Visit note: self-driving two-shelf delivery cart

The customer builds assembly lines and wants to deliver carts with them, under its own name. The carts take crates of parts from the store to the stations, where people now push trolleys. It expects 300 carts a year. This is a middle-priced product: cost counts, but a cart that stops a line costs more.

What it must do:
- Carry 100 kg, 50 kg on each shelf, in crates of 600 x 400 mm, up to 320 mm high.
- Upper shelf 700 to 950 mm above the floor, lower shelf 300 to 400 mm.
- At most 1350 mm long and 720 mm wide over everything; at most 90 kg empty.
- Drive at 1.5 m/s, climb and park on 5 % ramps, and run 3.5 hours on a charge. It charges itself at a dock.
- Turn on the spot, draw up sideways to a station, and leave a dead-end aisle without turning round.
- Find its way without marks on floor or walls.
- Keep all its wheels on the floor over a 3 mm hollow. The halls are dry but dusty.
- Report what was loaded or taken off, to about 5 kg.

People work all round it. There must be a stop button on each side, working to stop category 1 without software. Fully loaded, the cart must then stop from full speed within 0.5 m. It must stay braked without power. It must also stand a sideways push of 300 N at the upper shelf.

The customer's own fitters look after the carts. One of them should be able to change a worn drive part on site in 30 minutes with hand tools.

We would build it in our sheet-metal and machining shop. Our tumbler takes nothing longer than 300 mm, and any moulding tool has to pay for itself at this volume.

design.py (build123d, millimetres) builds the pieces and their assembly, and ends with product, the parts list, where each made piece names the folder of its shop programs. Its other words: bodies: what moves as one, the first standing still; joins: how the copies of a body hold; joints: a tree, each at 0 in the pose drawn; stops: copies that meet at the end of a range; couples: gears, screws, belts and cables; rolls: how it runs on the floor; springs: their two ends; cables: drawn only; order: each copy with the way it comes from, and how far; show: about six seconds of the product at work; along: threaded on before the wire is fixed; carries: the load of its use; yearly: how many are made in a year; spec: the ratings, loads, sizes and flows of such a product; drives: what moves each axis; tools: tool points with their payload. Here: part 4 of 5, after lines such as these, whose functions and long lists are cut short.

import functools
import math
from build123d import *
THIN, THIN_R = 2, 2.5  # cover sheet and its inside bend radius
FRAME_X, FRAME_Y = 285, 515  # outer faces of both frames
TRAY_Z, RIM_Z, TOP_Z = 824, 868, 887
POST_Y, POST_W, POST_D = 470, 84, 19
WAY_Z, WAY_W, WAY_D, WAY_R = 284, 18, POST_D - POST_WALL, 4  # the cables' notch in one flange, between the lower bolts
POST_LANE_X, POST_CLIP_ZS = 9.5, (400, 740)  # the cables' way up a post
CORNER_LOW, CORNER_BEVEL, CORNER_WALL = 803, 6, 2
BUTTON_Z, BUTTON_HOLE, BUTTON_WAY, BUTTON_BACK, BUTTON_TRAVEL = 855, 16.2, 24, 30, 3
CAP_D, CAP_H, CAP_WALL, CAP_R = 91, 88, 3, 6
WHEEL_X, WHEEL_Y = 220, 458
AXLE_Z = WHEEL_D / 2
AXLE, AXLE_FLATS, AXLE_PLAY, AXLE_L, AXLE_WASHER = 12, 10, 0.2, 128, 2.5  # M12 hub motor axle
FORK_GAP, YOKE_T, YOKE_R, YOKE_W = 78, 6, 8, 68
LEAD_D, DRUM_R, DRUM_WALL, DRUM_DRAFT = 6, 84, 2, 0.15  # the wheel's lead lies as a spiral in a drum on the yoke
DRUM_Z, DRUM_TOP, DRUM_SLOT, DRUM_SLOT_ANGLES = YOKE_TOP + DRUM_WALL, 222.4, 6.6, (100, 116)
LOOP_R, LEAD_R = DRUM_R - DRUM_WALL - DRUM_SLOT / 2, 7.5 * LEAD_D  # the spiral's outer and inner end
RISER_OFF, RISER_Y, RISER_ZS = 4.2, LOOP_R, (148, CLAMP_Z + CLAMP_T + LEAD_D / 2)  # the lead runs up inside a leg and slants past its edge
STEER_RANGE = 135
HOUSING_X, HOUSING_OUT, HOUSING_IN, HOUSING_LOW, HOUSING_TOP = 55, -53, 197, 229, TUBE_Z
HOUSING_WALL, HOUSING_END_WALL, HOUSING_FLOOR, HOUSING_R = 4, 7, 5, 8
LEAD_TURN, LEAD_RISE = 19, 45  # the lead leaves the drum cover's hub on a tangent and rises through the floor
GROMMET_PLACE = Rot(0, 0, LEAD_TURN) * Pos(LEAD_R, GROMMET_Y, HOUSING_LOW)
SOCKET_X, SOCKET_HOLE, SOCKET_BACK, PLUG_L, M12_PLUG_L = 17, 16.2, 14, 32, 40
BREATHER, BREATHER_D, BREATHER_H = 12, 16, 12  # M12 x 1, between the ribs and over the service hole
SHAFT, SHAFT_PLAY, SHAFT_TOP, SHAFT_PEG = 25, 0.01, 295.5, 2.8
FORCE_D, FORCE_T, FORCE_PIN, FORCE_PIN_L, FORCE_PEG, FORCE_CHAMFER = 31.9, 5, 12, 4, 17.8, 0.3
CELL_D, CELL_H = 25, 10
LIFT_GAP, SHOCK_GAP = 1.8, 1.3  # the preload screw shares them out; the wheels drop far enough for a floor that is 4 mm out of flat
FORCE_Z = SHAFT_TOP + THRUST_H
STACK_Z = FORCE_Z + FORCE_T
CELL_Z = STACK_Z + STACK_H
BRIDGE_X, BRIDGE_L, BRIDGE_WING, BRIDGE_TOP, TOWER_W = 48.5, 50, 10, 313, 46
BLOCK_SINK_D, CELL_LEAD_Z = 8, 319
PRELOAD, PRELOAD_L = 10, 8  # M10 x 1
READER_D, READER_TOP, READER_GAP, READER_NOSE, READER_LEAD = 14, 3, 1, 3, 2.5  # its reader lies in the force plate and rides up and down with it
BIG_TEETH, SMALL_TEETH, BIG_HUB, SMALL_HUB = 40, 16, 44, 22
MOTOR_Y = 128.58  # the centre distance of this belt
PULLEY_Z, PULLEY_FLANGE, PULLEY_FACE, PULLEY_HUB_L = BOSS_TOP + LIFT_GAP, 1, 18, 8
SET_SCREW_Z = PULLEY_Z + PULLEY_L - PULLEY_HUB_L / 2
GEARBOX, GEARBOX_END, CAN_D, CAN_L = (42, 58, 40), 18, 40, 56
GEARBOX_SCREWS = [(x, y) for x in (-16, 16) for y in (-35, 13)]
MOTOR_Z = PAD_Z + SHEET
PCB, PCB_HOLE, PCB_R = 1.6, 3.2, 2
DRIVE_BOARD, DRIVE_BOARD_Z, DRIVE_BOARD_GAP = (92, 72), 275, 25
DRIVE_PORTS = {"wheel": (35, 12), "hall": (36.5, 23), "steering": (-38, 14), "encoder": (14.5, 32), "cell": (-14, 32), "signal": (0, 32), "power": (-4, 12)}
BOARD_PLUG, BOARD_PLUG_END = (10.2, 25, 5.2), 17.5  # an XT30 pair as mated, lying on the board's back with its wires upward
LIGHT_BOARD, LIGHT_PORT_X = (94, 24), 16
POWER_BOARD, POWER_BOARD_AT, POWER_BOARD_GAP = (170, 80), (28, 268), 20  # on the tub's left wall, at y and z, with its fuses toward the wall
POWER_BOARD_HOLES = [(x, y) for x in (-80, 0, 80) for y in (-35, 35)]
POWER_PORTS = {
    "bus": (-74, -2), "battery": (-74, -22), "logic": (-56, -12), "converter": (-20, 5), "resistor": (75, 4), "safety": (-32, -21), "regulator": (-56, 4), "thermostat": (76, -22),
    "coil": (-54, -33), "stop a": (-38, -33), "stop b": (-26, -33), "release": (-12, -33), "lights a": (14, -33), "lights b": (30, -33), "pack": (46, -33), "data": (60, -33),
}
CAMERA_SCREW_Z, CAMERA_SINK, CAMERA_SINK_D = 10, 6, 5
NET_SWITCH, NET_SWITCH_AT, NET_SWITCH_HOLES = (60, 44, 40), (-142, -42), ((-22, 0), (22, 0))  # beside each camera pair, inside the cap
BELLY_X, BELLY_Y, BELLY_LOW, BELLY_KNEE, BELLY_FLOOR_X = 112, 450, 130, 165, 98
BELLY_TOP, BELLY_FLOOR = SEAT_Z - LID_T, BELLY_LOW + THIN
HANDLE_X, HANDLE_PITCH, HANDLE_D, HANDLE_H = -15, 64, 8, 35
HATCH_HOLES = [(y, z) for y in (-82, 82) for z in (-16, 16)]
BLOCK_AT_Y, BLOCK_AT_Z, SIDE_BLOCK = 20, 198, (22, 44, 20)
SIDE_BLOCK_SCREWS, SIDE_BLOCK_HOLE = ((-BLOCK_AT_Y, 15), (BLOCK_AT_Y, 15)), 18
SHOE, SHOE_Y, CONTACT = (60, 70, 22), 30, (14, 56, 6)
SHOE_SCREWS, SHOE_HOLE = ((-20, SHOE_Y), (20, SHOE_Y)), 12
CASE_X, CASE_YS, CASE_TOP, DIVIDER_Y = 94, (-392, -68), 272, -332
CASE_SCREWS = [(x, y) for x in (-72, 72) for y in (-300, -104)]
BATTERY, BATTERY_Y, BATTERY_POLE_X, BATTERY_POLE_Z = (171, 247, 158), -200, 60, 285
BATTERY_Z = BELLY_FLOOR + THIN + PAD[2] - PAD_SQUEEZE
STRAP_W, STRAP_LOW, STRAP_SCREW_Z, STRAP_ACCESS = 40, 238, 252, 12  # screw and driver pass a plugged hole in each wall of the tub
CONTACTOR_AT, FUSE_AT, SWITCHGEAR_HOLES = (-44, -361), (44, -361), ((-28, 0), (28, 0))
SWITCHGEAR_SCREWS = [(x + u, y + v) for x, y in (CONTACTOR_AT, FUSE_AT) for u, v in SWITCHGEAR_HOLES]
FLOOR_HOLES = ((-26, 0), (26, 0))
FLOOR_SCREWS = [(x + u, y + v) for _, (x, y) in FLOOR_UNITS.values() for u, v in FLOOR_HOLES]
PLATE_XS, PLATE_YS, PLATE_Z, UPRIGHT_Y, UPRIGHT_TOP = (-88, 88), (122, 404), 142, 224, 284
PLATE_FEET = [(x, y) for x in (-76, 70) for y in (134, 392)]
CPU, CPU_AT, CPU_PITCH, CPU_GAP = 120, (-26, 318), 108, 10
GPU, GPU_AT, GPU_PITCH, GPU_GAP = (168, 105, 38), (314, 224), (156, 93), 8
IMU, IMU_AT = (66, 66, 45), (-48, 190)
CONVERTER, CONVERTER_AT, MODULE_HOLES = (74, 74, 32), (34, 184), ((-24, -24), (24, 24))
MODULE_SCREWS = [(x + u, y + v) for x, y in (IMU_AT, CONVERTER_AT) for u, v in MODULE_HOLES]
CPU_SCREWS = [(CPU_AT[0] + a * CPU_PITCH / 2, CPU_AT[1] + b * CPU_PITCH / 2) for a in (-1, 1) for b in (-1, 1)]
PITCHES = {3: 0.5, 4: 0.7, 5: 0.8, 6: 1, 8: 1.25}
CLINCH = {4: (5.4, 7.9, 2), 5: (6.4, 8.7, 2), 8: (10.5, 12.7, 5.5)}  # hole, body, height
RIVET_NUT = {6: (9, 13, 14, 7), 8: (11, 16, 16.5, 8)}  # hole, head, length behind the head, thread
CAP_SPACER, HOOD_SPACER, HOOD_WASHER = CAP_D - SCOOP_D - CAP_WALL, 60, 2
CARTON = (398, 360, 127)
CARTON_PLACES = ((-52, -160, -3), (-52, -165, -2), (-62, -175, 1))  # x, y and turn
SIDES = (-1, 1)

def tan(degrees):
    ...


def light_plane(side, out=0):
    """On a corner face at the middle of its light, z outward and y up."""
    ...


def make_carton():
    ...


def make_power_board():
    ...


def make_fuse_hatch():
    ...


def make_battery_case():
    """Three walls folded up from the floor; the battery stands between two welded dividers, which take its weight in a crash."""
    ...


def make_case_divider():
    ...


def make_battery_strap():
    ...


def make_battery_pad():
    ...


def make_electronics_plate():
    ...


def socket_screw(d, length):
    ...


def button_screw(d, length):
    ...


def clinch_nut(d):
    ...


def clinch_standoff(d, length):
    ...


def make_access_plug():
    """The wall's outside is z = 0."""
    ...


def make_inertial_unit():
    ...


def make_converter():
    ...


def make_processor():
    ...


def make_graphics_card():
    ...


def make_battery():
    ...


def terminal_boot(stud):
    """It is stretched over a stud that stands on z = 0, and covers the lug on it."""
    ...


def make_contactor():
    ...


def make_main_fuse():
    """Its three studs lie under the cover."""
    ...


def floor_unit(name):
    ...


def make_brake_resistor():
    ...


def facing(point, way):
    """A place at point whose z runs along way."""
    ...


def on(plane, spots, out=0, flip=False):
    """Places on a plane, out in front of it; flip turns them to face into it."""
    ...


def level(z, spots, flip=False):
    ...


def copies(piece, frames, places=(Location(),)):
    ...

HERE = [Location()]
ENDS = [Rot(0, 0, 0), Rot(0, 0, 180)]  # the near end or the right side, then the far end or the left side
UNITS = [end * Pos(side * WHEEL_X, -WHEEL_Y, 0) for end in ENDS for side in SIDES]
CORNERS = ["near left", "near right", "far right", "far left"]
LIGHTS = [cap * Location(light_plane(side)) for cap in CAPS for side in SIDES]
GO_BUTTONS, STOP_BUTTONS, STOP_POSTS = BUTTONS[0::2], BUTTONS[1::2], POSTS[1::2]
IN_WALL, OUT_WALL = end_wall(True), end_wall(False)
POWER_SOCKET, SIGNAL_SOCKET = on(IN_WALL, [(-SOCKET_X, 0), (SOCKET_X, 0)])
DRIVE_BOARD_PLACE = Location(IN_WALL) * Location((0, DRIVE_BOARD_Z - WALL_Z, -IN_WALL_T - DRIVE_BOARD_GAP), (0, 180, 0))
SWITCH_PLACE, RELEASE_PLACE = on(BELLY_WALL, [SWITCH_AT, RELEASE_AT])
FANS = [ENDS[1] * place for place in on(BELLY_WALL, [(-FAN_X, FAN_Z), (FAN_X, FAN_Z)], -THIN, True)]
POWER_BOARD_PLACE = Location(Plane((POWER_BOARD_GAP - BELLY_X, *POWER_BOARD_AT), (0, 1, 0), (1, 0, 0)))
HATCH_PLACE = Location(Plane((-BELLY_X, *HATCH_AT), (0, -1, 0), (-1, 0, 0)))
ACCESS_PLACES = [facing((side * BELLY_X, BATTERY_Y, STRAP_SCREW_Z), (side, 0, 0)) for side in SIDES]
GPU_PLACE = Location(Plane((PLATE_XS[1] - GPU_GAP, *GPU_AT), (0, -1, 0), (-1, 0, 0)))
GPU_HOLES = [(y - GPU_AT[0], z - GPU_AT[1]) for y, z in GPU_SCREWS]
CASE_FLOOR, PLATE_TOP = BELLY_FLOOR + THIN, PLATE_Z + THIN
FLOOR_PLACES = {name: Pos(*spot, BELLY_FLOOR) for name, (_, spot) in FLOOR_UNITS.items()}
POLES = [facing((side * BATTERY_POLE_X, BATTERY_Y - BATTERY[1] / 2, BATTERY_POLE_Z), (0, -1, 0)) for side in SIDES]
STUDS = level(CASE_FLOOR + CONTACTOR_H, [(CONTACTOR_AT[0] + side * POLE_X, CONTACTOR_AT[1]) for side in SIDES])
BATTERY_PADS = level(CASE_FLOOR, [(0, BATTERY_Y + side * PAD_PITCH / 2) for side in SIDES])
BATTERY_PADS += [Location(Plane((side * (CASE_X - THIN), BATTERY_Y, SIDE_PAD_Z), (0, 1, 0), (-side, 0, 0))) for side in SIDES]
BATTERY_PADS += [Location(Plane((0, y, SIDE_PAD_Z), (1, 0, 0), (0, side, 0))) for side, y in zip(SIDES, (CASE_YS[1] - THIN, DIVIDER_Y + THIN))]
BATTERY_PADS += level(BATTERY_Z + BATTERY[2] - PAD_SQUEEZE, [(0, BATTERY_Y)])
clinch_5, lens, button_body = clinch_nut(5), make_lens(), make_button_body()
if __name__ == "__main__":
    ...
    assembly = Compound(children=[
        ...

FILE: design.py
        *copies(button_screw(4, 10), HERE, level(BELLY_FLOOR, SHOE_SCREWS)),  # Shoe screw
        POWER_BOARD_PLACE * make_power_board(),  # Power board-1
        *copies(clinch_standoff(3, POWER_BOARD_GAP), [POWER_BOARD_PLACE], level(-POWER_BOARD_GAP, POWER_BOARD_HOLES)),  # Power board standoff
        *copies(socket_screw(3, 8), [POWER_BOARD_PLACE], level(PCB, POWER_BOARD_HOLES)),  # Power board screw
        HATCH_PLACE * make_fuse_hatch(),  # Fuse hatch-1
        *copies(clinch_nut(4), [HATCH_PLACE], level(-THIN, HATCH_HOLES, True)),  # Hatch nut
        *copies(button_screw(4, 8), [HATCH_PLACE], level(THIN, HATCH_HOLES)),  # Hatch screw
        FLOOR_PLACES["relay"] * floor_unit("relay"),  # Safety relay-1
        FLOOR_PLACES["regulator"] * floor_unit("regulator"),  # Rail regulator-1
        FLOOR_PLACES["resistor"] * make_brake_resistor(),  # Brake resistor-1
        FLOOR_PLACES["diode"] * floor_unit("diode"),  # Charge diode-1
        *copies(button_screw(4, 10), HERE, level(BELLY_LOW, FLOOR_SCREWS, True)),  # Floor screw
        make_battery_case(),  # Battery case-1
        *copies(make_case_divider(), HERE, [on(Plane.XZ, [(0, CASE_FLOOR)], -y)[0] for y in (DIVIDER_Y + THIN, CASE_YS[1])]),  # Case divider
        *copies(clinch_5, HERE, level(CASE_FLOOR, CASE_SCREWS)),  # Case nut
        *copies(button_screw(5, 6), HERE, level(BELLY_LOW, CASE_SCREWS, True)),  # Case screw
        *copies(make_battery_pad(), HERE, BATTERY_PADS),  # Battery pad
        Pos(0, BATTERY_Y, BATTERY_Z) * make_battery(),  # Battery-1
        *copies(terminal_boot(12), POLES),  # Pole boot
        Pos(0, BATTERY_Y, 0) * make_battery_strap(),  # Battery strap-1
        *copies(clinch_5, HERE, [facing((side * (CASE_X - THIN), BATTERY_Y, STRAP_SCREW_Z), (-side, 0, 0)) for side in SIDES]),  # Strap nut
        *copies(button_screw(5, 6), HERE, [facing((side * (CASE_X + THIN), BATTERY_Y, STRAP_SCREW_Z), (side, 0, 0)) for side in SIDES]),  # Strap screw
        *copies(make_access_plug(), ACCESS_PLACES),  # Access plug
        Pos(*CONTACTOR_AT, CASE_FLOOR) * make_contactor(),  # Contactor-1
        *copies(terminal_boot(8), STUDS),  # Stud boot
        Pos(*FUSE_AT, CASE_FLOOR) * make_main_fuse(),  # Main fuse-1
        *copies(button_screw(4, 10), HERE, level(BELLY_FLOOR, SWITCHGEAR_SCREWS, True)),  # Switchgear screw
        make_electronics_plate(),  # Electronics plate-1
        *copies(clinch_standoff(4, PLATE_Z - BELLY_LOW), HERE, level(BELLY_LOW, PLATE_FEET)),  # Plate foot
        *copies(button_screw(4, 10), HERE, level(PLATE_TOP, PLATE_FEET)),  # Plate screw
        Pos(*IMU_AT, PLATE_TOP) * make_inertial_unit(),  # Inertial unit-1
        Pos(*CONVERTER_AT, PLATE_TOP) * make_converter(),  # Converter-1
        *copies(button_screw(4, 10), HERE, level(PLATE_Z, MODULE_SCREWS, True)),  # Module screw
        Pos(*CPU_AT, PLATE_Z + CPU_GAP) * make_processor(),  # Central processor-1
        *copies(clinch_standoff(3, CPU_GAP), HERE, level(PLATE_Z, CPU_SCREWS)),  # Processor standoff
        *copies(socket_screw(3, 8), HERE, level(PLATE_Z + CPU_GAP + PCB, CPU_SCREWS)),  # Processor screw
        GPU_PLACE * make_graphics_card(),  # Graphics card-1
        *copies(clinch_standoff(3, GPU_GAP), [GPU_PLACE], level(-GPU_GAP, GPU_HOLES)),  # Card standoff
        *copies(socket_screw(3, 8), [GPU_PLACE], level(PCB, GPU_HOLES)),  # Card screw
        *copies(make_carton(), HERE, [Location((x, y, TRAY_Z + k * CARTON[2]), (0, 0, turn)) for k, (x, y, turn) in enumerate(CARTON_PLACES)]),  # Carton
    ])


# ---------------------------------------------------------------- product


def made(folder, material, finish, **more):
    return {"folder": folder, "material": material, "finish": finish, **more}


def unit(name, material, finish, grams, *threads, **more):
    return {"bought": name, "material": material, "finish": finish, "grams": grams, **({"threads": list(threads)} if threads else {}), **more}


def standard(name, finish="zinc steel"):
    return {"bought": name, "finish": finish}


def thread(d, start, end, male=False, pitch=None):
    return {"male": male, "d": d, "pitch": pitch or PITCHES[d], "from": list(start), "to": list(end)}


def tapped(d, spots, depth):
    return [thread(d, (x, y, 0), (x, y, depth)) for x, y in spots]


def of(name, k=0, n=1):
    """The k-th set of n copies of a piece."""
    return [f"{name}-{k * n + i + 1}" for i in range(n)]


def one(name, k=0):
    return f"{name}-{k + 1}"


def point(place, spot=(0, 0, 0)):
    return [round(v, 3) for v in (place * Pos(*spot)).position]


def way(place, direction=(0, 0, 1)):
    return [round(v, 5) for v in (place * Pos(*direction)).position - place.position]


def put(names, direction=None, travel=30, place=Location()):
    names = [names] if isinstance(names, str) else names
    return {"put": names, **({"from": way(place, direction), "travel": travel} if direction else {})}


def built(name, steps, direction, travel, place=Location()):
    """A sub-assembly, built aside and then put in."""
    return [{"group": name, "steps": steps}, put("@" + name, direction, travel, place)]


ABOVE, BELOW, RIGHT, LEFT, NEAR, FAR = (0, 0, 1), (0, 0, -1), (1, 0, 0), (-1, 0, 0), (0, -1, 0), (0, 1, 0)
FRAME_COAT, BLACK, BLACK_STEEL = "#34353a paint", "#26272b plastic", "blackened steel"
SHEET_ALLOY, BAR_ALLOY = "aluminium 5052-H32", "aluminium 6061-T6"
HUB_MOTOR = "brushless hub motor wheel 203 mm, 24 V, 250 W peak, direct drive, 5 N m rated, 15 N m peak, Hall sensors, M12 axle, spring-applied brake 5 N m, 24 V 12 W"
GEARMOTOR = "brushless right-angle gear motor 24 V 50 W, bevel and planetary 40:1, back-drivable, 75 rpm, 2.6 N m rated, 6.4 N m peak, keyed shaft 10 mm, 500 N radial"
THRUST = "thrust ball bearing 51103, 17 x 30 x 9"
POWER_CONNECTOR = "circular connector M16, keyed, 2 pins, 60 V 25 A"
STOP = "emergency stop button 16 mm, 26 mm head, twist release, 2 NC"
GO = "panel push button 16 mm, momentary, 1 NO"
RELEASE = "panel push button 16 mm, latching, 2 changeover contacts, 24 V 3 A"
CAMERA = "global shutter camera 1.3 MP with wide lens, one GigE port with PoE, 2 W, trigger in and out"
ISOLATOR = "rotary battery isolator switch 48 V 100 A, 22 mm hole, with terminal cover"
FAN_NAME = "axial fan 80 x 80 x 25, 12 V 2 W, 64 m3/h"
SHOE_NAME = "charging contact block, 2 poles, 30 V 20 A"
M16_THREADS = thread(16, (0, 0, 0), (0, 0, -10), True, 1), thread(16, (0, 0, 2), (0, 0, 9), True, 1)

pieces = {
    "Lower deck": made("lower_deck", SHEET_ALLOY, FRAME_COAT),
    "Lower end member": made("lower_end_member", SHEET_ALLOY, FRAME_COAT),
    "Deck tube": made("deck_tube", BAR_ALLOY, FRAME_COAT),
    "End tube": made("end_tube", BAR_ALLOY, FRAME_COAT),
    "Deck rib": made("deck_rib", BAR_ALLOY, FRAME_COAT),
    "Upper tray": made("upper_tray", SHEET_ALLOY, "#4a4d55 paint"),
    "Upper end member": made("upper_end_member", SHEET_ALLOY, "#4a4d55 paint"),
    "Tray tube": made("tray_tube", BAR_ALLOY, "#4a4d55 paint"),
    "Post": made("post", BAR_ALLOY, "#26272b paint"),
    "Post cover": made("post_cover", "PVC", "#c42a26 plastic"),
    "Side skirt": made("side_skirt", SHEET_ALLOY, "#2c2d31 paint"),
    "Side rail": made("side_rail", "aluminium 6063-T6", "#2c2d31 paint"),
    "Corner cover": made("corner_cover", "ABS", BLACK),
    "End cap": made("end_cap", "PC-ABS", BLACK),
    "Blank panel": made("blank_panel", "ABS", BLACK),
    "Camera bezel": made("camera_bezel", "ABS", BLACK),
    "Tail lens": made("lens", "PC", "#ff5a40 plastic"),
    "Head lens": made("lens", "PC", "white plastic"),
    "Lens shade": made("lens_shade", "PC", "black plastic"),
    "Light board": made("light_board", "FR4", "white plastic"),
    "Cap top": made("cap_top", SHEET_ALLOY, "#8d949c paint"),
    "Camera bar": made("camera_bar", BAR_ALLOY, "black anodised aluminium"),
    "Drive housing": made("drive_housing", "aluminium A356", "#26272b paint"),
    "Housing lid": made("housing_lid", "ABS", BLACK),
    "Lid gasket": made("lid_gasket", "foam", "black rubber"),  # closed-cell EPDM
    "Drive board": made("drive_board", "FR4", "green plastic"),
    "Ribbed end plate": made("end_plate", "aluminium 6063-T6", "black anodised aluminium"),
    "Belt guard": made("belt_guard", SHEET_ALLOY, "aluminium"),
    "Yoke": made("yoke", "structural steel S355", "#26272b paint"),
    "Steering shaft": made("steering_shaft", "case-hardening steel 16MnCr5", "steel"),
    "Lead drum": made("lead_drum", "acetal (POM)", "black plastic"),
    "Drum cover": made("drum_cover", "ABS", "black plastic"),
    "Motor plate": made("motor_plate", SHEET_ALLOY, "aluminium"),
    "Tension cam": made("tension_cam", "stainless steel 304", "stainless steel"),
    "Bearing bridge": made("bearing_bridge", BAR_ALLOY, "aluminium"),
    "Force plate": made("force_plate", "case-hardening steel 16MnCr5", "steel"),
    "Cell block": made("cell_block", BAR_ALLOY, "aluminium"),
    "Belly tub": made("belly_tub", SHEET_ALLOY, "#2c2d31 paint"),
    "Belly end": made("belly_end", SHEET_ALLOY, "#2c2d31 paint"),
    "Belly lid": made("belly_lid", SHEET_ALLOY, "aluminium"),
    "Fuse hatch": made("fuse_hatch", SHEET_ALLOY, "#2c2d31 paint"),
    "Handle plate": made("handle_plate", SHEET_ALLOY, "#2c2d31 paint"),
    "Power board": made("power_board", "FR4", "green plastic"),
    "Battery case": made("battery_case", SHEET_ALLOY, "aluminium"),
    "Case divider": made("case_divider", SHEET_ALLOY, "aluminium"),
    "Battery strap": made("battery_strap", SHEET_ALLOY, "aluminium"),
    "Battery pad": made("battery_pad", "foam", "black rubber"),  # closed-cell EPDM
    "Electronics plate": made("electronics_plate", SHEET_ALLOY, "aluminium"),
    "Hub motor stator": unit(HUB_MOTOR, "steel", "steel", 1450, *[thread(AXLE, (side * FORK_GAP / 2, 0, 0), (side * AXLE_L / 2, 0, 0), True, 1.75) for side in SIDES]),
    "Hub motor rotor": unit(HUB_MOTOR, "aluminium", "#202124 paint", 950),
    "Hub motor brake": unit(HUB_MOTOR, "steel", "zinc steel", 450),
    "Hub motor brake lining": unit(HUB_MOTOR, "steel", BLACK_STEEL, 30),
    "Hub motor bearing": unit(HUB_MOTOR, "bearing steel 100Cr6", "steel", 30),
    "Tyre": unit(HUB_MOTOR, "rubber", "black rubber", 600),
    "Axle washer": unit("torque washer for M12 axle with 10 mm flats", "steel", "zinc steel", 9),
    "Axle nut": standard("ISO7040 M12"),
    "Steering gearmotor": unit(GEARMOTOR, "zinc alloy", "zinc alloy", 720, *tapped(4, GEARBOX_SCREWS, 8)),
    "Gearmotor shaft": unit(GEARMOTOR, "steel", "steel", 40),
    "Shaft pulley": unit("timing pulley HTD 5M, 40 teeth, 15 mm belt, bore 25, keyway", "aluminium 6061", "aluminium", 150, thread(5, (0, -15.8, SET_SCREW_Z - PULLEY_Z), (0, -BIG_HUB / 2, SET_SCREW_Z - PULLEY_Z))),
    "Motor pulley": unit("timing pulley HTD 5M, 16 teeth, 15 mm belt, bore 10, keyway, without flanges", "aluminium 6061", "aluminium", 25, thread(4, (0, -6.5, SET_SCREW_Z - PULLEY_Z), (0, -SMALL_HUB / 2, SET_SCREW_Z - PULLEY_Z))),
    "Steering belt": unit("timing belt round-tooth 5 mm, 15 wide, endless, 400 long, 80 teeth", "rubber", "black rubber", 20, flexible=True),
    "Key": unit("parallel key DIN 6885 A 8 x 7 x 25", "steel C45", "steel", 10),
    "Motor key": unit("parallel key DIN 6885 A 3 x 3 x 22", "steel C45", "steel", 1.5),
    "Circlip": unit("shaft circlip DIN 471 25 x 1.2, groove 23.9 x 1.3", "spring steel", "blackened spring steel", 1.8, flexible=True),
    "Needle bearing": unit("drawn cup needle bearing HK2516, 25 x 32 x 16", "bearing steel 100Cr6", "bright steel", 27),
    "Shaft seal": unit("shaft seal G 25 x 32 x 4", "rubber NBR", "black rubber", 2),
    "Thrust bearing shaft washer": unit(THRUST, "bearing steel 100Cr6", "ground steel", 9.9),
    "Thrust bearing balls": unit(THRUST, "bearing steel 100Cr6", "bright steel", 6.5),
    "Thrust bearing housing washer": unit(THRUST, "bearing steel 100Cr6", "ground steel", 9.6),
    "Disc spring stack": unit("disc spring stack, 4 x DIN 2093 B 25 x 12.2 x 0.9 in series, free height 6.4, 862 N", "spring steel", "blackened spring steel", 10.6),
    "Load cell": unit("button load cell 25 mm, 1 kN, 350 ohm bridge", "stainless steel", "stainless steel", 30),
    "Preload screw": unit("set screw M10 x 1 x 8, flat point, with locking patch", "steel", BLACK_STEEL, 4, thread(PRELOAD, (0, 0, 0), (0, 0, -PRELOAD_L), True, 1)),
    "Encoder magnet": unit("diametric encoder magnet 6 x 2.5 in a brass holder with a 3 mm stem", "brass", "brass", 2.7),
    "Encoder reader": unit("on-axis magnetic angle sensor, absolute 14 bit, SPI, 3.3 V, potted 14 mm with lead, air gap 0.5 to 2", "PBT-GF30", "black plastic", 2),
    "Lead grommet": unit("split angled strain relief grommet for a 22 mm hole, 5 mm panel, 6 mm cable", "rubber EPDM", "black rubber", 4),
    "Breather": unit("membrane breather vent M12 x 1", "PA6", "black plastic", 3, thread(BREATHER, (0, 0, 0), (0, 0, -6), True, 1)),
    "Board power plug": unit("XT30PW right-angle board header with its XT30U cable plug, 30 A", "PA6", "yellow plastic", 3),
    "Lead clip": unit("fir-tree cable clip for a 6.5 mm hole, 6 mm cable", "PA6", "black plastic", 0.4),
    "Lead clamp": unit("nylon P-clip for 6 mm cable, 10 wide, M3", "PA6", "black plastic", 0.6),
    "Access plug": unit("blind grommet for a 12 mm hole, 2 mm panel", "rubber EPDM", "black rubber", 0.6),
    "Post clip": unit("self-adhesive cable clip 25 x 25, for 16 x 6 mm", "PA6", "black plastic", 1.4),
    "Tube plug": unit("ribbed tube end plug for tube 30 x 15 x 1-2", "polyethylene", "black plastic", 2.5),
    "Camera": unit(CAMERA, "aluminium", "black anodised aluminium", 110, *tapped(3, [(0, -CAMERA_SCREW_Z), (0, CAMERA_SCREW_Z)], 7)),
    "Camera glass": unit(CAMERA, "glass", "#2a2038 plastic", 3),
    "Camera switch": unit("Gigabit PoE extender switch, 1 port in (802.3at), 2 ports out (802.3af), 2 W", "aluminium", "black anodised aluminium", 90, *tapped(4, NET_SWITCH_HOLES, 9)),
    "Stop button": unit(STOP, "PA6", "black plastic", 10, thread(16, (0, 0, 0), (0, 0, -10), True, 1)),
    "Stop button head": unit(STOP, "PA6", "#b3202a plastic", 4),
    "Go button": unit(GO, "PA6", "black plastic", 10, thread(16, (0, 0, 0), (0, 0, -10), True, 1)),
    "Go button head": unit(GO, "stainless steel", "stainless steel", 6),
    "Brake release switch": unit(RELEASE, "PA6", "black plastic", 10, thread(16, (0, 0, 0), (0, 0, -10), True, 1)),
    "Brake release head": unit(RELEASE, "PA6", "yellow plastic", 2),
    "Button nut": unit("ring nut M16 x 1", "PA6", "black plastic", 1, thread(16, (0, 0, 0), (0, 0, 4), pitch=1)),
    "Battery": unit("LiFePO4 battery 25.6 V 36 Ah, 100 A, with protection board, thermistor, CAN gauge and lifting loops", "ABS", "#2565b8 plastic", 8000),
    "Contactor": unit("DC contactor 48 V 100 A, coil 24 V 4 W, with mirror contact", "PA6", "black plastic", 190, *tapped(4, SWITCHGEAR_HOLES, 9)),
    "Main fuse": unit("MIDI fuses 58 V, 100 A and 20 A, in a covered twin holder", "PA6", "black plastic", 90, *tapped(4, SWITCHGEAR_HOLES, 9)),
    "Pole boot": unit("insulating terminal boot for a 12 mm pole", "rubber EPDM", "black rubber", 3),
    "Stud boot": unit("insulating terminal boot for an 8 mm stud", "rubber EPDM", "black rubber", 2),
    "Safety relay": unit("safety relay 24 V 4 W, two channels, monitored reset, 6 A, 2 NO in 20 ms and 2 NO delayed 0.6 s, on its mounting foot", "PA6", "yellow plastic", 230, *tapped(4, FLOOR_HOLES, 9)),
    "Rail regulator": unit("DC-DC converter 18-36 V to 24 V +-1%, 3 A, potted", "aluminium", "aluminium", 110, *tapped(4, FLOOR_HOLES, 9)),
    "Brake resistor": unit("aluminium-housed braking resistor 1.5 ohm, 100 W on a chassis, 1 kJ pulse, with 100 C thermostat (NC) and thermal fuse", "aluminium", "aluminium", 120, *tapped(4, FLOOR_HOLES, 9)),
    "Charge diode": unit("twin ideal diode module 60 V, 2 x 20 A, 4 milliohm, potted", "aluminium", "black anodised aluminium", 80, *tapped(4, FLOOR_HOLES, 9)),
    "Belly handle": unit("bow handle 64 x 35, 8 mm bar, M4", "aluminium", "black anodised aluminium", 15, *tapped(4, [(side * HANDLE_PITCH / 2, 0) for side in SIDES], 12)),
    "Belly foot": unit("glide foot 25 x 26 with M5 bush", "PA6", "black plastic", 16, *tapped(5, [(0, 0)], -14)),
    "Unit plug": unit(f"{POWER_CONNECTOR}, cable plug", "brass", "nickel", 22, thread(16, (0, 0, 3), (0, 0, 9), pitch=1)),
    "Charge socket cap": unit("protective cap M16 x 1 for a panel socket", "PA6", "black plastic", 1, thread(16, (0, 0, 3), (0, 0, 9), pitch=1)),
    "Isolator": unit(ISOLATOR, "PA6", "black plastic", 110, thread(22, (0, 0, 0), (0, 0, 10), True, 1.5)),
    "Isolator handle": unit(ISOLATOR, "PA6", "red plastic", 10),
    "Antenna": unit("Wi-Fi stub antenna 2.4 and 5 GHz, M22 stud", "ASA", "black plastic", 45, thread(22, (0, 0, 0), (0, 0, -12), True, 1.5)),
    "Panel nut": unit("panel nut M22 x 1.5", "brass", "nickel", 8, thread(22, (0, 0, 0), (0, 0, 4), pitch=1.5)),
    "Fan": unit(FAN_NAME, "PBT-GF30", "black plastic", 55),
    "Fan rotor": unit(FAN_NAME, "PBT-GF30", "black plastic", 25),
    "Fan filter": unit("fan filter 84 x 84 x 10 for an 80 mm fan, foam mat under a snap-on grille", "ABS", "black plastic", 20),
    "Drive outlet block": unit("twin panel connector, each 2 x 30 A and 5 signal pins, keyed, with its plugs", "PA6", "black plastic", 60, *tapped(4, SIDE_BLOCK_SCREWS, 9)),
    "Charge shoe": unit(SHOE_NAME, "PA6", "black plastic", 110, *tapped(4, [(x, y - SHOE_Y) for x, y in SHOE_SCREWS], 9)),
    "Charge contact": unit(SHOE_NAME, "brass", "brass", 38),
    "Inertial unit": unit("inertial measurement unit, 6 axes, USB 5 V 1 W", "aluminium", "black anodised aluminium", 180, *tapped(4, MODULE_HOLES, 9)),
    "Converter": unit("DC-DC converter 24 V to 12 V, 20 A, with remote input", "aluminium", "aluminium", 290, *tapped(4, MODULE_HOLES, 9)),
    "Central processor": unit("processor board 120 x 120 with cooler, Wi-Fi, CAN and two GigE PoE ports (802.3at), 12 V 45 W", "FR4", "green plastic", 420),
    "Graphics card": unit("graphics card with cooler, 12 V 75 W", "ABS", "black plastic", 480),
    "Carton": unit("carton of parts 398 x 360 x 127", "card", "#b39b6f paint", 1000, prop=True),
    "Top washer": unit("thick washer DIN 7349 5.3 x 15 x 2", "steel", "zinc steel", 2.4),
    "Top stud": unit("weld stud M5 x 16, ISO 13918 PT, aluminium AlMg3", SHEET_ALLOY, "aluminium", 0.9, thread(5, (0, 0, 1), (0, 0, 16), True)),
}
# Machine screws and set screws go in with medium thread locker; those through caps and drum covers have a dry nylon patch instead, as the liquid cracks ABS and PC
for names, entry in (
    (("Unit socket",), unit(f"{POWER_CONNECTOR}, panel socket", "brass", "nickel", 14, *M16_THREADS)),
    (("Charge socket",), unit("circular connector M16, keyed, 3 pins, 60 V 16 A, panel socket", "brass", "nickel", 14, *M16_THREADS)),
    (("Unit socket nut", "Belly socket nut"), unit("panel nut M16 x 1", "brass", "nickel", 3, thread(16, (0, 0, 0), (0, 0, 3), pitch=1))),
    (("Deck nut", "Tray nut"), unit("self-clinching nut M8, steel", "steel", "zinc steel", 3.5, thread(8, (0, 0, CLINCH[8][2]), (0, 0, -0.9)))),
    (("Bar nut", "Case nut", "Strap nut"), standard("CLINCH M5")),
    (("Lid nut", "Hatch nut"), standard("CLINCH M4")),
    (("Fan nut",), standard("ISO10511 M4")),
    (("Cap stud",), standard("STUD M5x15")),
    (("Skirt standoff",), standard("STANDOFF M5x25")),
    (("Rail standoff",), standard("STANDOFF M5x20", "#4a4d55 paint")),
    (("Plate foot",), standard("STANDOFF M4x12")),
    (("Power board standoff",), standard("STANDOFF M3x20")),
    (("Processor standoff",), standard("STANDOFF M3x10")),
    (("Card standoff",), standard("STANDOFF M3x8")),
    (("Deck screw", "Tray screw"), standard("ISO4762 M8x14")),
    (("Unit screw",), standard("ISO4762 M8x100")),
    (("Unit end screw",), standard("ISO4762 M8x16")),
    (("Belly screw",), standard("ISO4762 M6x20")),
    (("Cap screw",), standard("ISO4762 M5x12")),
    (("Bridge screw",), standard("ISO4762 M5x20")),
    (("Bar screw",), standard("ISO4762 M5x25")),
    (("Cell block screw",), standard("ISO4762 M4x25")),
    (("Board screw", "Power board screw", "Processor screw", "Card screw"), standard("ISO4762 M3x8")),
    (("Wall screw",), standard("ISO4762 M3x10")),
    (("Camera screw",), standard("ISO4762 M3x16")),
    (("Flange screw",), standard("ISO10642 M6x12")),
    (("Motor plate screw",), standard("ISO7380 M6x12")),
    (("Case screw", "Strap screw"), standard("ISO7380 M5x6", BLACK_STEEL)),
    (("Skirt screw", "Rail screw", "Lower cap screw", "Top screw", "Cam screw", "Foot screw"), standard("ISO7380 M5x12", BLACK_STEEL)),
    (("Guard screw", "Lid screw"), standard("ISO7380 M4x6")),
    (("Drum screw", "Drum cover screw", "Hatch screw"), standard("ISO7380 M4x8")),
    (("End plate screw", "Gearmotor screw", "Outlet screw", "Shoe screw", "Switchgear screw", "Plate screw", "Module screw", "Floor screw", "Camera switch screw"), standard("ISO7380 M4x10")),
    (("Fan screw",), standard("ISO7380 M4x35")),
    (("Handle screw",), standard("ISO7380 M4x12")),
    (("Shaft pulley set screw",), standard("ISO4026 M5x6", BLACK_STEEL)),
    (("Motor pulley set screw",), standard("ISO4026 M4x4", BLACK_STEEL)),
    (("Corner screw",), standard("TAPPING 2.9x16")),
    (("Lens screw", "Lead clamp screw"), standard("TAPPING 2.9x8")),
    (("Bar dowel", "Bridge dowel"), standard("ISO2338 4x12", "steel")),
    (("Stop pin",), standard("ISO2338 8x18", "steel")),
    (("Guide pin",), standard("ISO2338 3x12", "steel")),
):
    pieces |= dict.fromkeys(names, entry)
for name, kind in (("Signal", "A-coded, 5 pins, 60 V 4 A"), ("Belly", "D-coded, 4 pins, 60 V 4 A"), ("Light", "B-coded, 5 pins, 60 V 4 A"), ("Camera", "X-coded, 8 pins, shielded, Cat 6A")):
    pieces[f"{name} socket"] = unit(f"circular connector M12, {kind}, panel socket", "brass", "nickel", 14, M16_THREADS[0], thread(12, (0, 0, 4), (0, 0, -5), pitch=1))
    pieces[f"{name} plug"] = unit(f"circular connector M12, {kind}, cable plug", "brass", "nickel", 18, thread(12, (0, 0, 4), (0, 0, -4.5), True, 1))
for name, d, length in (("Cap spacer", 5, CAP_SPACER), ("Top spacer", 5, HOOD_SPACER), ("Board spacer", 3, DRIVE_BOARD_GAP)):
    pieces[name] = unit(f"hexagon standoff M{d} x {length}, female-female", "aluminium", "aluminium", round(d * d * length / 260, 1), *tapped(d, [(0, 0)], length))
for name, d in (("Unit rivet nut", 8), ("Belly rivet nut", 6)):
    pieces[name] = unit(f"blind rivet nut M{d}, flat head, sheet 0.5-3, steel", "zinc steel", "zinc steel", d * d / 10, thread(d, (0, 0, RIVET_NUT[d][3] - RIVET_NUT[d][2]), (0, 0, -RIVET_NUT[d][2])))

bodies, joints, joins, stops, couples, springs, drives = {"chassis": ["Lower deck-1"]}, [], [], [], [], [], []


def join(how, names, to):
    joins.extend([name, to, how] for name in ([names] if isinstance(names, str) else names))


# The frames are TIG stitch-welded, the top studs are capacitor-discharge welded, and panels, pads, gaskets, fan filters and post clips are bonded with acrylic tape.
join("weld", of("Lower end member", 0, 2) + of("Deck tube", 0, 3) + of("End tube", 0, 2) + of("Deck rib", 0, 8), "Lower deck-1")
join("weld", of("Upper end member", 0, 2) + of("Tray tube", 0, 3), "Upper tray-1")
join("weld", of("Belly end", 0, 2), "Belly tub-1")
join("weld", of("Case divider", 0, 2), "Battery case-1")
join("press", of("Deck nut", 0, 16) + of("Skirt standoff", 0, 8), "Lower deck-1")
join("press", of("Tray nut", 0, 16) + of("Rail standoff", 0, 8), "Upper tray-1")
join("press", of("Plate foot", 0, 4) + of("Power board standoff", 0, 6) + of("Lid nut", 0, 4) + of("Hatch nut", 0, 4), "Belly tub-1")
join("snap", of("Access plug", 0, 2), "Belly tub-1")
join("glue", of("Fan filter", 0, 2), "Belly end-1")
join("press", of("Case nut", 0, 4) + of("Strap nut", 0, 2), "Battery case-1")
join("press", of("Processor standoff", 0, 4) + of("Card standoff", 0, 4), "Electronics plate-1")
join("glue", of("Battery pad", 0, 4), "Battery case-1")
join("glue", "Battery pad-5", "Case divider-2")
join("glue", "Battery pad-6", "Case divider-1")
join("glue", "Battery pad-7", "Battery strap-1")
join("press", of("Charge contact", 0, 2), "Charge shoe-1")  # they come fixed in the bought block
join("press", of("Pole boot", 0, 2), "Battery-1")
join("press", of("Stud boot", 0, 2), "Contactor-1")
join("rests", "Carton-1", "Upper tray-1")
for k in range(2):
    join("rests", one("Carton", k + 1), one("Carton", k))
    join("press", of("Cap stud", k, 6), one("Lower end member", k))
    join("press", of("Cap stud", k + 2, 6) + of("Bar nut", k, 2), one("Upper end member", k))
    join("press", of("Bar dowel", k, 2), one("Camera bar", k))
    join("weld", of("Top stud", k, 4), one("Cap top", k))
    join("glue", of("Post clip", k, 2), one("Post", 2 * k + 1))
    join("glue", one("Blank panel", k), one("End cap", k))
    join("glue", one("Camera bezel", k), one("End cap", k + 2))
    join("glue", one("Lens shade", k), one("Tail lens", k + 2))
    join("glue", one("Lens shade", k + 2), one("Head lens", k + 2))
    for i, plug_name in enumerate(of("Tube plug", k, 3)):
        join("press", plug_name, one("Tray tube", 2 - i if k else i))
    for i, nut in enumerate(of("Belly rivet nut", k, 3)):
        join("crimp", nut, one("Deck tube", 2 - i if k else i))
    # The stop button latches until it is twisted; the go button only springs back, and has the same holder
    for name, places in (("Stop button", STOP_BUTTONS), ("Go button", GO_BUTTONS)):
        body = f"{name.lower()} {k + 1}"
        bodies[body] = [one(f"{name} head", k)]
        joints.append({"name": body, "type": "slide", "on": "chassis", "moves": body, "at": point(places[k]), "axis": way(places[k], BELOW), "range": [0, BUTTON_TRAVEL], "holds_by": [one(f"{name} head", k), one(name, k)]})
    bodies[f"fan {k + 1}"] = [one("Fan rotor", k)]
    joints.append({"name": f"fan {k + 1}", "type": "hinge", "on": "chassis", "moves": f"fan {k + 1}", "at": point(FANS[k]), "axis": way(FANS[k])})
bodies["brake release"] = ["Brake release head-1"]
joints.append({"name": "brake release", "type": "slide", "on": "chassis", "moves": "brake release", "at": point(RELEASE_PLACE), "axis": way(RELEASE_PLACE, BELOW), "range": [0, BUTTON_TRAVEL], "holds_by": ["Brake release head-1", "Brake release switch-1"]})
bodies["isolator"] = ["Isolator handle-1"]
joints.append({"name": "isolator", "type": "hinge", "on": "chassis", "moves": "isolator", "at": point(SWITCH_PLACE), "axis": way(SWITCH_PLACE), "range": [0, 90], "holds_by": ["Isolator handle-1", "Isolator-1"]})

for k, (corner, place) in enumerate(zip(CORNERS, UNITS)):
    plate, yoke, wheel, motor = (f"{corner} {part}" for part in ("force plate", "yoke", "wheel", "motor pulley"))
    load, steer = f"{corner} load slide", f"{corner} steering"
    bodies[plate] = [one(name, k) for name in ("Force plate", "Thrust bearing housing washer", "Encoder reader", "Guide pin")]
    bodies[yoke] = [one(name, k) for name in ("Yoke", "Steering shaft", "Stop pin", "Key", "Shaft pulley", "Shaft pulley set screw", "Encoder magnet", "Circlip", "Thrust bearing shaft washer", "Thrust bearing balls")]
    bodies[yoke] += [one(name, k) for name in ("Lead drum", "Lead clamp", "Lead clamp screw", "Hub motor stator", "Hub motor brake")] + of("Flange screw", k, 4) + of("Drum screw", k, 4) + of("Axle washer", k, 2) + of("Axle nut", k, 2) + of("Lead clip", k, 2)
    bodies[wheel] = [one("Hub motor rotor", k), one("Hub motor brake lining", k), one("Tyre", k)] + of("Hub motor bearing", k, 2)
    bodies[motor] = [one(name, k) for name in ("Gearmotor shaft", "Motor key", "Motor pulley", "Motor pulley set screw")]
    joints += [
        {"name": load, "type": "slide", "on": "chassis", "moves": plate, "at": point(place, (0, 0, STACK_Z)), "axis": ABOVE, "range": [-LIFT_GAP, SHOCK_GAP]},  # the wheel drops only into a hollow of the floor
        {"name": steer, "type": "hinge", "on": plate, "moves": yoke, "at": point(place, (0, 0, SHAFT_TOP)), "axis": ABOVE, "range": [-STEER_RANGE, STEER_RANGE]},
        {"name": wheel, "type": "hinge", "on": yoke, "moves": wheel, "at": point(place, (0, 0, AXLE_Z)), "axis": RIGHT},
        {"name": motor, "type": "hinge", "on": "chassis", "moves": motor, "at": point(place, (0, MOTOR_Y, MOTOR_Z)), "axis": ABOVE},
    ]
    stops += [
        {"joint": load, "at": SHOCK_GAP, "between": [one("Force plate", k), one("Cell block", k)]},
        {"joint": load, "at": -LIFT_GAP, "between": [one("Shaft pulley", k), one("Drive housing", k)]},
    ]
    couples.append({"follows": motor, "drive": steer, "between": [one("Motor pulley", k), one("Shaft pulley", k)], "belt": one("Steering belt", k)})
    springs.append({"copy": one("Disc spring stack", k), "from": [plate, point(place, (0, 0, STACK_Z))], "to": ["chassis", point(place, (0, 0, CELL_Z))]})
    # Steering: the gearmotor times 2.5, less 4% in the belt; scrubbing a loaded tyre takes 4 to 5 N m. Unpowered, a hand on the tyre turns it
    # Wheels: 197 N rated and 590 N peak in all; with 100 kg on board (181 kg) a 5% slope takes 128 N, and 0.5 m/s2 another 91 N
    # Brakes: 197 N in all, against 89 N down that slope. In a stop the motors add to them up to 3 m/s2 (590 N down the slope): from 1.5 m/s that takes 0.52 s and 0.41 m
    # With no power at all the springs alone are on in 50 ms, and stop the loaded cart in 0.94 m on the level
    # With 50 kg on the tray alone it tips sideways at 3.6 m/s2 and lengthwise at 7.5; crabwise it is held to 0.8 m/s and 1.7 m/s2, and the wheels never toe in
    drives += [
        {"joint": steer, "by": [one("Steering gearmotor", k), one("Gearmotor shaft", k)], "rated": 6, "peak": 15, "speed": 180},
        {"joint": wheel, "by": [one("Hub motor stator", k), one("Hub motor rotor", k)], "rated": 5, "peak": 15, "speed": 846, "brake": True},
    ]
    join("weld", one("Stop pin", k), one("Yoke", k))  # MIG, from below
    join("press", of("Lead clip", k, 2), one("Yoke", k))
    join("snap", one("Lead grommet", k), one("Drive housing", k))
    join("glue", one("Lid gasket", k), one("Housing lid", k))
    join("glue", one("Encoder magnet", k), one("Steering shaft", k))  # retaining compound
    join("glue", [one("Encoder reader", k), one("Guide pin", k)], one("Force plate", k))
    join("solder", one("Board power plug", k), one("Drive board", k))
    join("press", [one("Needle bearing", 2 * k), one("Shaft seal", k)] + of("Bridge dowel", k, 2), one("Drive housing", k))
    join("press", one("Needle bearing", 2 * k + 1), one("Bearing bridge", k))
    join("press", one("Thrust bearing shaft washer", k), one("Steering shaft", k))  # a j6 push fit that only centres it; the load holds it square on the shoulder
    join("snap", one("Post cover", k), one("Post", k))
    join("crimp", of("Unit rivet nut", k, 2), one("Deck tube", 0 if k < 2 else 2))


def frame_steps(pan, member, nuts, standoffs, tubes, first_cap, end_tubes=()):
    steps = [put(pan)]
    for k, end in enumerate(ENDS):
        steps += [put(of(nuts, k, 8) + of(standoffs, k, 4), LEFT, 30, end)]
    steps += [put(tube, NEAR, 40, end) for tube, end in zip(end_tubes, ENDS)]
    for k, end in enumerate(ENDS):
        pressed = of("Cap stud", first_cap + k, 6) + of("Bar nut", k, first_cap)
        steps += built(f"{member.lower()} {k + 1}", [put(one(member, k)), put(pressed, FAR, 20, end)], NEAR, 30, end)
    return steps + [put(tubes, BELOW, 120)]


def unit_steps(k):
    place, n = UNITS[k], k + 1
    inboard, outboard = place * Location(IN_WALL), place * Location(OUT_WALL)
    hub_motor = [one("Hub motor " + part, k) for part in ("stator", "rotor", "brake", "brake lining")] + [one("Tyre", k), *of("Hub motor bearing", k, 2)]
    return [
        put(one("Drive housing", k)),
        put(of("Bridge dowel", k, 2), ABOVE, 60),
        put(one("Needle bearing", 2 * k), ABOVE, 100),
        put(one("Shaft seal", k), BELOW),
        put(one("Lead grommet", k), ABOVE, 100),
        put([one("Unit socket", k), one("Signal socket", k)], ABOVE, 30, inboard),
        put(of("Unit socket nut", k, 2), BELOW, 20, inboard),
        {"group": f"drive board {n}", "steps": [put(one("Drive board", k)), put([one("Board power plug", k), *of("Board spacer", k, 4)], ABOVE, 20, inboard), put(of("Board screw", k, 4), BELOW, 20, inboard)]},
        {"put": [f"@drive board {n}"], "path": [way(inboard, (0, 0, -7)), way(inboard, (0, 100, 0))]},  # it is plugged outside, and lowered clear of the sockets' nuts
        put(of("Wall screw", k, 4), ABOVE, 20, inboard),
        put(one("Belt guard", k), ABOVE, 100),
        put(of("Guard screw", k, 2), ABOVE, 100),
        put(one("Drum cover", k), BELOW),
        put(of("Drum cover screw", k, 3), BELOW),
        *built(f"yoke {n}", [
            put(one("Yoke", k)),
            put(one("Stop pin", k), ABOVE),
            put(one("Steering shaft", k), ABOVE),
            put(of("Flange screw", k, 4), BELOW),
            put(one("Encoder magnet", k), ABOVE),
            put(one("Lead drum", k), ABOVE, 100),
            put(of("Drum screw", k, 4), ABOVE),
            put(of("Lead clip", k, 2), LEFT, 10, place),
            put(one("Lead clamp", k), BELOW),
            put(one("Lead clamp screw", k), BELOW)], BELOW, 100),
        put(one("Key", k), NEAR, 15, place),
        # The belt is looped between the pulley's flanges and goes down with it past the ledges; the guard keeps its other end open for the motor's pulley
        *built(f"belt pulley {n}", [put(one("Shaft pulley", k)), {"put": [one("Steering belt", k)], "in_place": "wound"}], ABOVE, 90),
        put(one("Shaft pulley set screw", k), NEAR, 45, place),
        put(one("Circlip", k), ABOVE, 50),
        # The shaft stands in both its bearings before the belt pulls on it
        *built(f"bridge {n}", [put(one("Bearing bridge", k)), put(one("Needle bearing", 2 * k + 1), BELOW)], ABOVE, 60),
        put(of("Bridge screw", k, 4), ABOVE, 60),
        *built(f"steering motor {n}", [
            put(one("Motor plate", k)),
            put([one("Steering gearmotor", k), one("Gearmotor shaft", k)], ABOVE, 45),
            put(of("Gearmotor screw", k, 4), BELOW, 45),
            put(one("Motor key", k), NEAR, 10, place),
            put(one("Motor pulley", k), BELOW, 40),
            put(one("Motor pulley set screw", k), NEAR, 15, place)], ABOVE, 90),
        put(of("Tension cam", k, 2), ABOVE, 60),
        # Both cams are turned until a strand, plucked, gives 245 Hz: 240 N, so that the slack side keeps some at the peak's 471 N of pull. With friction of 0.2 to 0.5 each takes 1.2 to 2 N m
        put(of("Cam screw", k, 2), ABOVE, 60),
        put(of("Motor plate screw", k, 4), ABOVE, 60),
        # The fork is still empty, so an anvil stands under the shaft's foot while the thrust bearing is pushed on; the wheel waits beside it on its lead
        put([one("Thrust bearing " + part, k) for part in ("shaft washer", "balls", "housing washer")], ABOVE),
        put(hub_motor, BELOW, 130),
        *[put(one(name, 2 * k + i), (side, 0, 0), 25, place) for name in ("Axle washer", "Axle nut") for i, side in enumerate(SIDES)],
        *built(f"force plate {n}", [put(one("Force plate", k)), put(one("Encoder reader", k), BELOW), put(one("Guide pin", k), LEFT, 15, place)], ABOVE, 30),
        *[put(one(name, k), ABOVE) for name in ("Disc spring stack", "Load cell", "Cell block")],
        put(of("Cell block screw", k, 4), ABOVE, 40),
        put(one("Preload screw", k), ABOVE),
        put(one("Ribbed end plate", k), ABOVE, 20, outboard),
        put(of("End plate screw", k, 4), ABOVE, 20, outboard),
        put(one("Breather", k), ABOVE, 20, outboard),
        *built(f"lid {n}", [put(one("Housing lid", k)), put(one("Lid gasket", k), BELOW)], ABOVE, 30),
    ]


def belly_steps():
    steps = [put("Belly tub-1"), put(of("Plate foot", 0, 4), BELOW), put(of("Lid nut", 0, 4), BELOW), put(of("Power board standoff", 0, 6), LEFT), put(of("Hatch nut", 0, 4), RIGHT)]
    steps += [put(one("Belly end", k), NEAR, 20, end) for k, end in enumerate(ENDS)]
    steps += [put(of("Belly foot", 0, 4), BELOW), put(of("Foot screw", 0, 4), ABOVE), put("Antenna-1", FAR), put("Panel nut-2", NEAR)]
    for k, end in enumerate(ENDS):
        steps += [put([one(name, k) for name in ("Belly socket", "Light socket", "Camera socket", "Handle plate")], NEAR, 30, end), put(one("Belly handle", k), NEAR, 30, end)]
        steps += [put(of("Belly socket nut", k, 3) + of("Handle screw", k, 2), FAR, 20, end)]
        steps += [put(one("Drive outlet block", k), RIGHT, 20, end), put(of("Outlet screw", k, 2), LEFT, 20, end), put([one("Fan", k), one("Fan rotor", k)], NEAR), put(of("Fan screw", k, 4), FAR, 40), put(of("Fan nut", k, 4), NEAR, 15)]
    return steps + [
        put("Isolator-1", FAR), put("Panel nut-1", NEAR), put("Isolator handle-1", NEAR), put(of("Fan filter", 0, 2), NEAR),
        put(["Brake release switch-1", "Brake release head-1"], NEAR, 40), put("Button nut-5", FAR, 40), put("Charge socket-1", FAR), put("Belly socket nut-7", NEAR, 20), put("Charge socket cap-1", FAR),
        put(["Charge shoe-1", *of("Charge contact", 0, 2)], BELOW), put(of("Shoe screw", 0, 2), ABOVE), put(["Brake resistor-1", "Charge diode-1"], ABOVE, 200),
        put("Power board-1", RIGHT), put(of("Power board screw", 0, 6), RIGHT), put("Fuse hatch-1", LEFT), put(of("Hatch screw", 0, 4), LEFT),
        *built("electronics", [
            put("Electronics plate-1"), put(of("Processor standoff", 0, 4), BELOW), put(of("Card standoff", 0, 4), RIGHT),
            put("Graphics card-1", LEFT), put(of("Card screw", 0, 4), LEFT), put("Central processor-1", ABOVE), put(of("Processor screw", 0, 4), ABOVE),
            put(["Inertial unit-1", "Converter-1"], ABOVE), put(of("Module screw", 0, 4), BELOW)], ABOVE, 200),
        put(of("Plate screw", 0, 4), ABOVE),
        put(["Safety relay-1", "Rail regulator-1"], ABOVE, 200), put(of("Floor screw", 0, 8), BELOW),
        *built("battery case", [
            put("Battery case-1"), put(of("Case nut", 0, 4), ABOVE), put("Strap nut-1", RIGHT), put("Strap nut-2", LEFT), put(of("Case divider", 0, 2), ABOVE, 150),
            put(of("Battery pad", 0, 6) + ["Contactor-1", "Main fuse-1"], ABOVE, 150), put(of("Switchgear screw", 0, 4), BELOW), put(of("Stud boot", 0, 2), ABOVE)], ABOVE, 200),
        put(of("Case screw", 0, 4), BELOW),
        put("Battery-1", ABOVE, 200), put(of("Pole boot", 0, 2), NEAR, 20),
        *built("strap", [put("Battery strap-1"), put("Battery pad-7", BELOW, 70)], ABOVE, 90),
        put("Strap screw-1", LEFT), put("Strap screw-2", RIGHT), put("Access plug-1", LEFT), put("Access plug-2", RIGHT),
        put("Belly lid-1", ABOVE), put(of("Lid screw", 0, 4), ABOVE),
    ]


def cap_steps(k):
    end, high = ENDS[k % 2], k // 2
    steps = [put(one("End cap", k)), put(one("Camera bezel" if high else "Blank panel", k % 2), NEAR, 20, end)]
    for i in range(2):
        light = LIGHTS[2 * k + i]
        steps += [put(one("Head lens" if k % 2 else "Tail lens", 2 * high + i), ABOVE, 20, light), put(one("Light board", 2 * k + i), BELOW, 15, light), put(of("Lens screw", 2 * k + i, 2), BELOW, 12, light)]
        steps += [put(one("Lens shade", 2 * (k % 2) + i), ABOVE, 10, light)] * high
    return [put(of("Cap spacer", k, 6), NEAR, 30, end), *built(f"cap {k + 1}", steps, NEAR, 100, end), put(of("Cap screw", k, 2) + of("Lower cap screw", k, 4), NEAR, 30, end)]


# For service a drive unit drops out after its lower cap, four screws and two plugs, at any steering angle. The board's fuses are changed through their hatch, with the box in place.
# For a new pack the belly box is lowered by its handles after six screws and slides out on its feet; lid and strap come off, and the case stays in
order = frame_steps("Lower deck-1", "Lower end member", "Deck nut", "Skirt standoff", of("Deck tube", 0, 3), 0, of("End tube", 0, 2))
order += [put(of("Deck rib", 0, 8), BELOW, 120), put(of("Unit rivet nut", 0, 8) + of("Belly rivet nut", 0, 6), BELOW)]
for k in range(4):
    order += [*built(f"drive unit {k + 1}", unit_steps(k), BELOW, 120), put(of("Unit screw", k, 2), BELOW, 110), put(of("Unit end screw", k, 2), NEAR, 30, UNITS[k])]
    order += [put([one("Unit plug", k), one("Signal plug", k)], ABOVE, 20, UNITS[k] * Location(IN_WALL))]
order += [*built("belly box", belly_steps(), BELOW, 330), put(of("Belly screw", 0, 6), BELOW, 220)]
for k, end in enumerate(ENDS):
    order += [put([one(name, k) for name in ("Belly plug", "Light plug", "Camera plug")], NEAR, 20, end), put(of("Post", k, 2), RIGHT, 30, end), put(of("Deck screw", k, 8) + of("Post clip", k, 2), RIGHT, 30, end)]
order += built("upper frame", frame_steps("Upper tray-1", "Upper end member", "Tray nut", "Rail standoff", of("Tray tube", 0, 3), 2), ABOVE, 120)
for k, end in enumerate(ENDS):
    order += [put(of("Tray screw", k, 8) + of("Tube plug", k, 3), RIGHT, 30, end), put(of("Post cover", k, 2), RIGHT, 30, end)]
    for i, name in enumerate(("Go button", "Stop button")):
        fitted = [put(one("Corner cover", 2 * k + i)), put([one(name, k), one(name + " head", k)], RIGHT, 40, end), put(one("Button nut", 2 * k + i), LEFT, 40, end)]
        order += built(f"corner {2 * k + i + 1}", fitted, RIGHT, 40, end)
    order += [put(of("Corner screw", k, 4), LEFT, 30, end), put([one("Side skirt", k), one("Side rail", k)], RIGHT, 40, end), put(of("Skirt screw", k, 4) + of("Rail screw", k, 4), RIGHT, 20, end)]
for k, end in enumerate(ENDS):
    cameras = [put([one("Camera", 2 * k + i), one("Camera glass", 2 * k + i)], NEAR, 20, end) for i in range(2)]
    order += built(f"stereo head {k + 1}", [put(one("Camera bar", k)), put(of("Bar dowel", k, 2), FAR, 20, end), *cameras, put(of("Camera screw", k, 4), FAR, 25, end)], NEAR, 30, end)
    order += [put(of("Bar screw", k, 2), NEAR, 40, end), put(one("Camera switch", k), NEAR, 30, end), put(of("Camera switch screw", k, 2), FAR, 20, end), *cap_steps(k), *cap_steps(k + 2)]
    order += [*built(f"cap top {k + 1}", [put(one("Cap top", k)), put(of("Top stud", k, 4), BELOW, 70), put(of("Top washer", k, 4), BELOW, 70), put(of("Top spacer", k, 4), BELOW, 70)], ABOVE, 80), put(of("Top screw", k, 4), BELOW, 120)]
order += [put(one("Carton", k), ABOVE, 80) for k in range(3)]

BEND = 3.3  # bend radius, in cable diameters
RED_LEAD, BLACK_LEAD, GREY_LEAD, YELLOW_LEAD, BLUE_LEAD = "red rubber", "black rubber", "#6f7378 plastic", "yellow plastic", "#2f5fa8 plastic"
LANE_Z = 310  # between the battery and the lid
CAP_LANE_Y = -18  # behind the caps' fronts
POST_STEP, WINDOW_X, WINDOW_Z = 5.5, 300, 841  # three cables lie side by side in a post, and swing out before they turn in under the button
# The wheel's lead is a continuous-flex cable, and 1060 mm of it wind like a clock spring: 2.35 turns at one lock and 3.1 at the other, where the wall holds 1095 and the hub takes 1000.
# It never bends under 7.5 diameters, and never straightens: its sheath works through 3% of strain
LOOP_RISE, LOOP_START, LOOP_END, LOOP_STEPS = 94, 118, LEAD_TURN + 3 * 360, 32  # angles
LOOP_Z = DRUM_Z + LEAD_D / 2


def legs(d, spots):
    """Points and headings along straight legs with rounded corners."""
    corners = [Vector(spot) for spot in spots]
    ways = [(b - a).normalized() for a, b in zip(corners, corners[1:])]
    through = [(corners[0], ways[0])]
    for corner, before, after in zip(corners[1:], ways, ways[1:]):
        cut = BEND * d * tan(before.get_angle(after) / 2)
        through += [(corner - before * cut, before), (corner + after * cut, after)]
    return through + [(corners[-1], ways[-1])]


def polar(r, angle, z=0):
    return Vector(r, 0, z).rotate(Axis.Z, angle)


def spiral():
    """Points and headings from the drum's wall in to the cover's hub."""
    turn, fall = LOOP_END - LOOP_START, LOOP_R - LEAD_R
    spots = [(LOOP_R - fall * i / LOOP_STEPS, LOOP_START + turn * i / LOOP_STEPS) for i in range(LOOP_STEPS + 1)]
    return [(polar(r, angle, LOOP_Z), polar(1, angle + 90 + math.degrees(fall / math.radians(turn) / r))) for r, angle in spots]


def cable(d, finish, place, *runs):
    """Each run is a body, and points with their headings in the frame of place."""
    return {"d": d, "finish": finish, "through": [[body, point(place, at), way(place, heading)] for body, through in runs for at, heading in through]}


def fixed(d, finish, spots, place=Location()):
    return cable(d, finish, place, ("chassis", legs(d, spots)))


def drive_port(name, out=0, up=0):
    x, y = DRIVE_PORTS[name]
    return point(DRIVE_BOARD_PLACE, (x, y + up, PCB + out))


def from_board(spot, x, y=None):
    """Out from a place on the power board, as far as x."""
    port = point(POWER_BOARD_PLACE, (*spot, PCB))
    return [port, (x, port[1] if y is None else y, port[2])]


def to_lane(name, x, y=None, z=LANE_Z):
    """Out from a port of the power board, and up to the lane over the battery."""
    port, turn = from_board(POWER_PORTS[name], x, y)
    return [port, turn, (x, turn[1], z)]


def light_port(top, side, outer, out):
    """At the near end, out behind a connector on the back of a light board."""
    return point(Pos(0, -FRAME_Y, top) * Location(light_plane(side)), ((side if outer else -side) * LIGHT_PORT_X, 0, -CAP_WALL - PCB - out))


def up_post(step, inner_x):
    """From the lower cap through the stop button's post and its window, as far as inner_x; step sets cables side by side."""
    x, y, low = -FRAME_X - POST_LANE_X, step * POST_STEP - POST_Y, WAY_Z - step * POST_STEP
    return [(x, CAP_LANE_Y - FRAME_Y, low), (x, y, low), (x, y, POST_CLIP_ZS[1] + 20), (-WINDOW_X, y, CORNER_LOW), (-WINDOW_X, y, WINDOW_Z), (inner_x, y, WINDOW_Z)]


def wheel_lead(k):
    riser_x, clamp_z, wheel, turns = FORK_GAP / 2 - RISER_OFF, RISER_ZS[1], drive_port("wheel"), spiral()
    riser = legs(LEAD_D, [(riser_x, 0, AXLE_Z + 10), (riser_x, 0, RISER_ZS[0]), (riser_x, RISER_Y, clamp_z), (0, RISER_Y, clamp_z)])
    riser += [(polar(LOOP_R, LOOP_RISE, clamp_z), polar(1, LOOP_RISE + 90))]
    below, above = (point(GROMMET_PLACE, (0, (z - HOUSING_FLOOR / 2) / tan(LEAD_RISE), z)) for z in (LOOP_Z - HOUSING_LOW, HOUSING_FLOOR + 8))
    inside = legs(LEAD_D, [polar(LEAD_R, LEAD_TURN, LOOP_Z), below, above, (wheel[0], above[1], wheel[2]), wheel])
    return cable(LEAD_D, BLACK_LEAD, UNITS[k], (f"{CORNERS[k]} yoke", riser + turns[:LOOP_STEPS // 2]), ("chassis", turns[LOOP_STEPS // 2:] + inside[1:]))


def encoder_lead(k):
    """Out through the bridge's slot; its bow takes up the load slide's travel."""
    z = FORCE_Z + READER_TOP / 2
    through = legs(READER_LEAD, [(FORCE_PEG / 2, 0, z), (38, 0, z), (38, 40, z), (TOWER_W / 2 + 2, 70, z), (TOWER_W / 2 + 1, 110, 326), drive_port("encoder", 2, 19), drive_port("encoder", 2)])
    return cable(READER_LEAD, GREY_LEAD, UNITS[k], (f"{CORNERS[k]} force plate", through[:1]), ("chassis", through[1:]))


def pigtail(d, start, socket):
    """Up from a plug at the drive board's top edge, over and down behind the board, and into a socket's tail."""
    x, y, z = start
    tail = point(DRIVE_BOARD_PLACE.inverse() * socket, (0, 0, -SOCKET_BACK))
    top, behind = y + BEND * d + 0.4, -BOARD_PLUG[2] / 2
    return [point(DRIVE_BOARD_PLACE, spot) for spot in (start, (x, top, z), (tail[0], top, behind), (*tail[:2], behind), tail)]


def unit_cables(k):
    place, side, end = UNITS[k], SIDES[k % 2], ENDS[k // 2]
    power_x, power_y = DRIVE_PORTS["power"]
    leads = [
        wheel_lead(k),
        fixed(5, BLACK_LEAD, [(0.5 - CAN_D / 2, 45, MOTOR_Z + GEARBOX[2] / 2), (-38, 45, MOTOR_Z + GEARBOX[2] / 2), drive_port("steering", 40), drive_port("steering")], place),
        encoder_lead(k),
        fixed(3, GREY_LEAD, [(0, CELL_D / 2, CELL_LEAD_Z), (0, 45, CELL_LEAD_Z), drive_port("cell", 2, 19), drive_port("cell", 2)], place),
        fixed(3, RED_LEAD, pigtail(3, (power_x, power_y + BOARD_PLUG_END, -BOARD_PLUG[2] / 2), POWER_SOCKET), place),
        fixed(2.5, GREY_LEAD, pigtail(2.5, (*DRIVE_PORTS["signal"], PCB + 2), SIGNAL_SOCKET), place),
    ]
    for socket, d, length, outer in ((POWER_SOCKET, 8, PLUG_L, side), (SIGNAL_SOCKET, 6, M12_PLUG_L, -side)):
        plug, ahead = (point(Pos(side * WHEEL_X, -WHEEL_Y, 0) * socket, (0, 0, length + out)) for out in (0, 30))
        lane, z = side * (BELLY_X + 56 + 6 * outer), BLOCK_AT_Z - 10 * outer
        leads.append(fixed(d, BLACK_LEAD, [plug, ahead, (lane, -100, ahead[2]), (lane, -BLOCK_AT_Y, ahead[2]), (lane, -BLOCK_AT_Y, z), (side * (BELLY_X + SIDE_BLOCK[2]), -BLOCK_AT_Y, z)], end))
    return leads
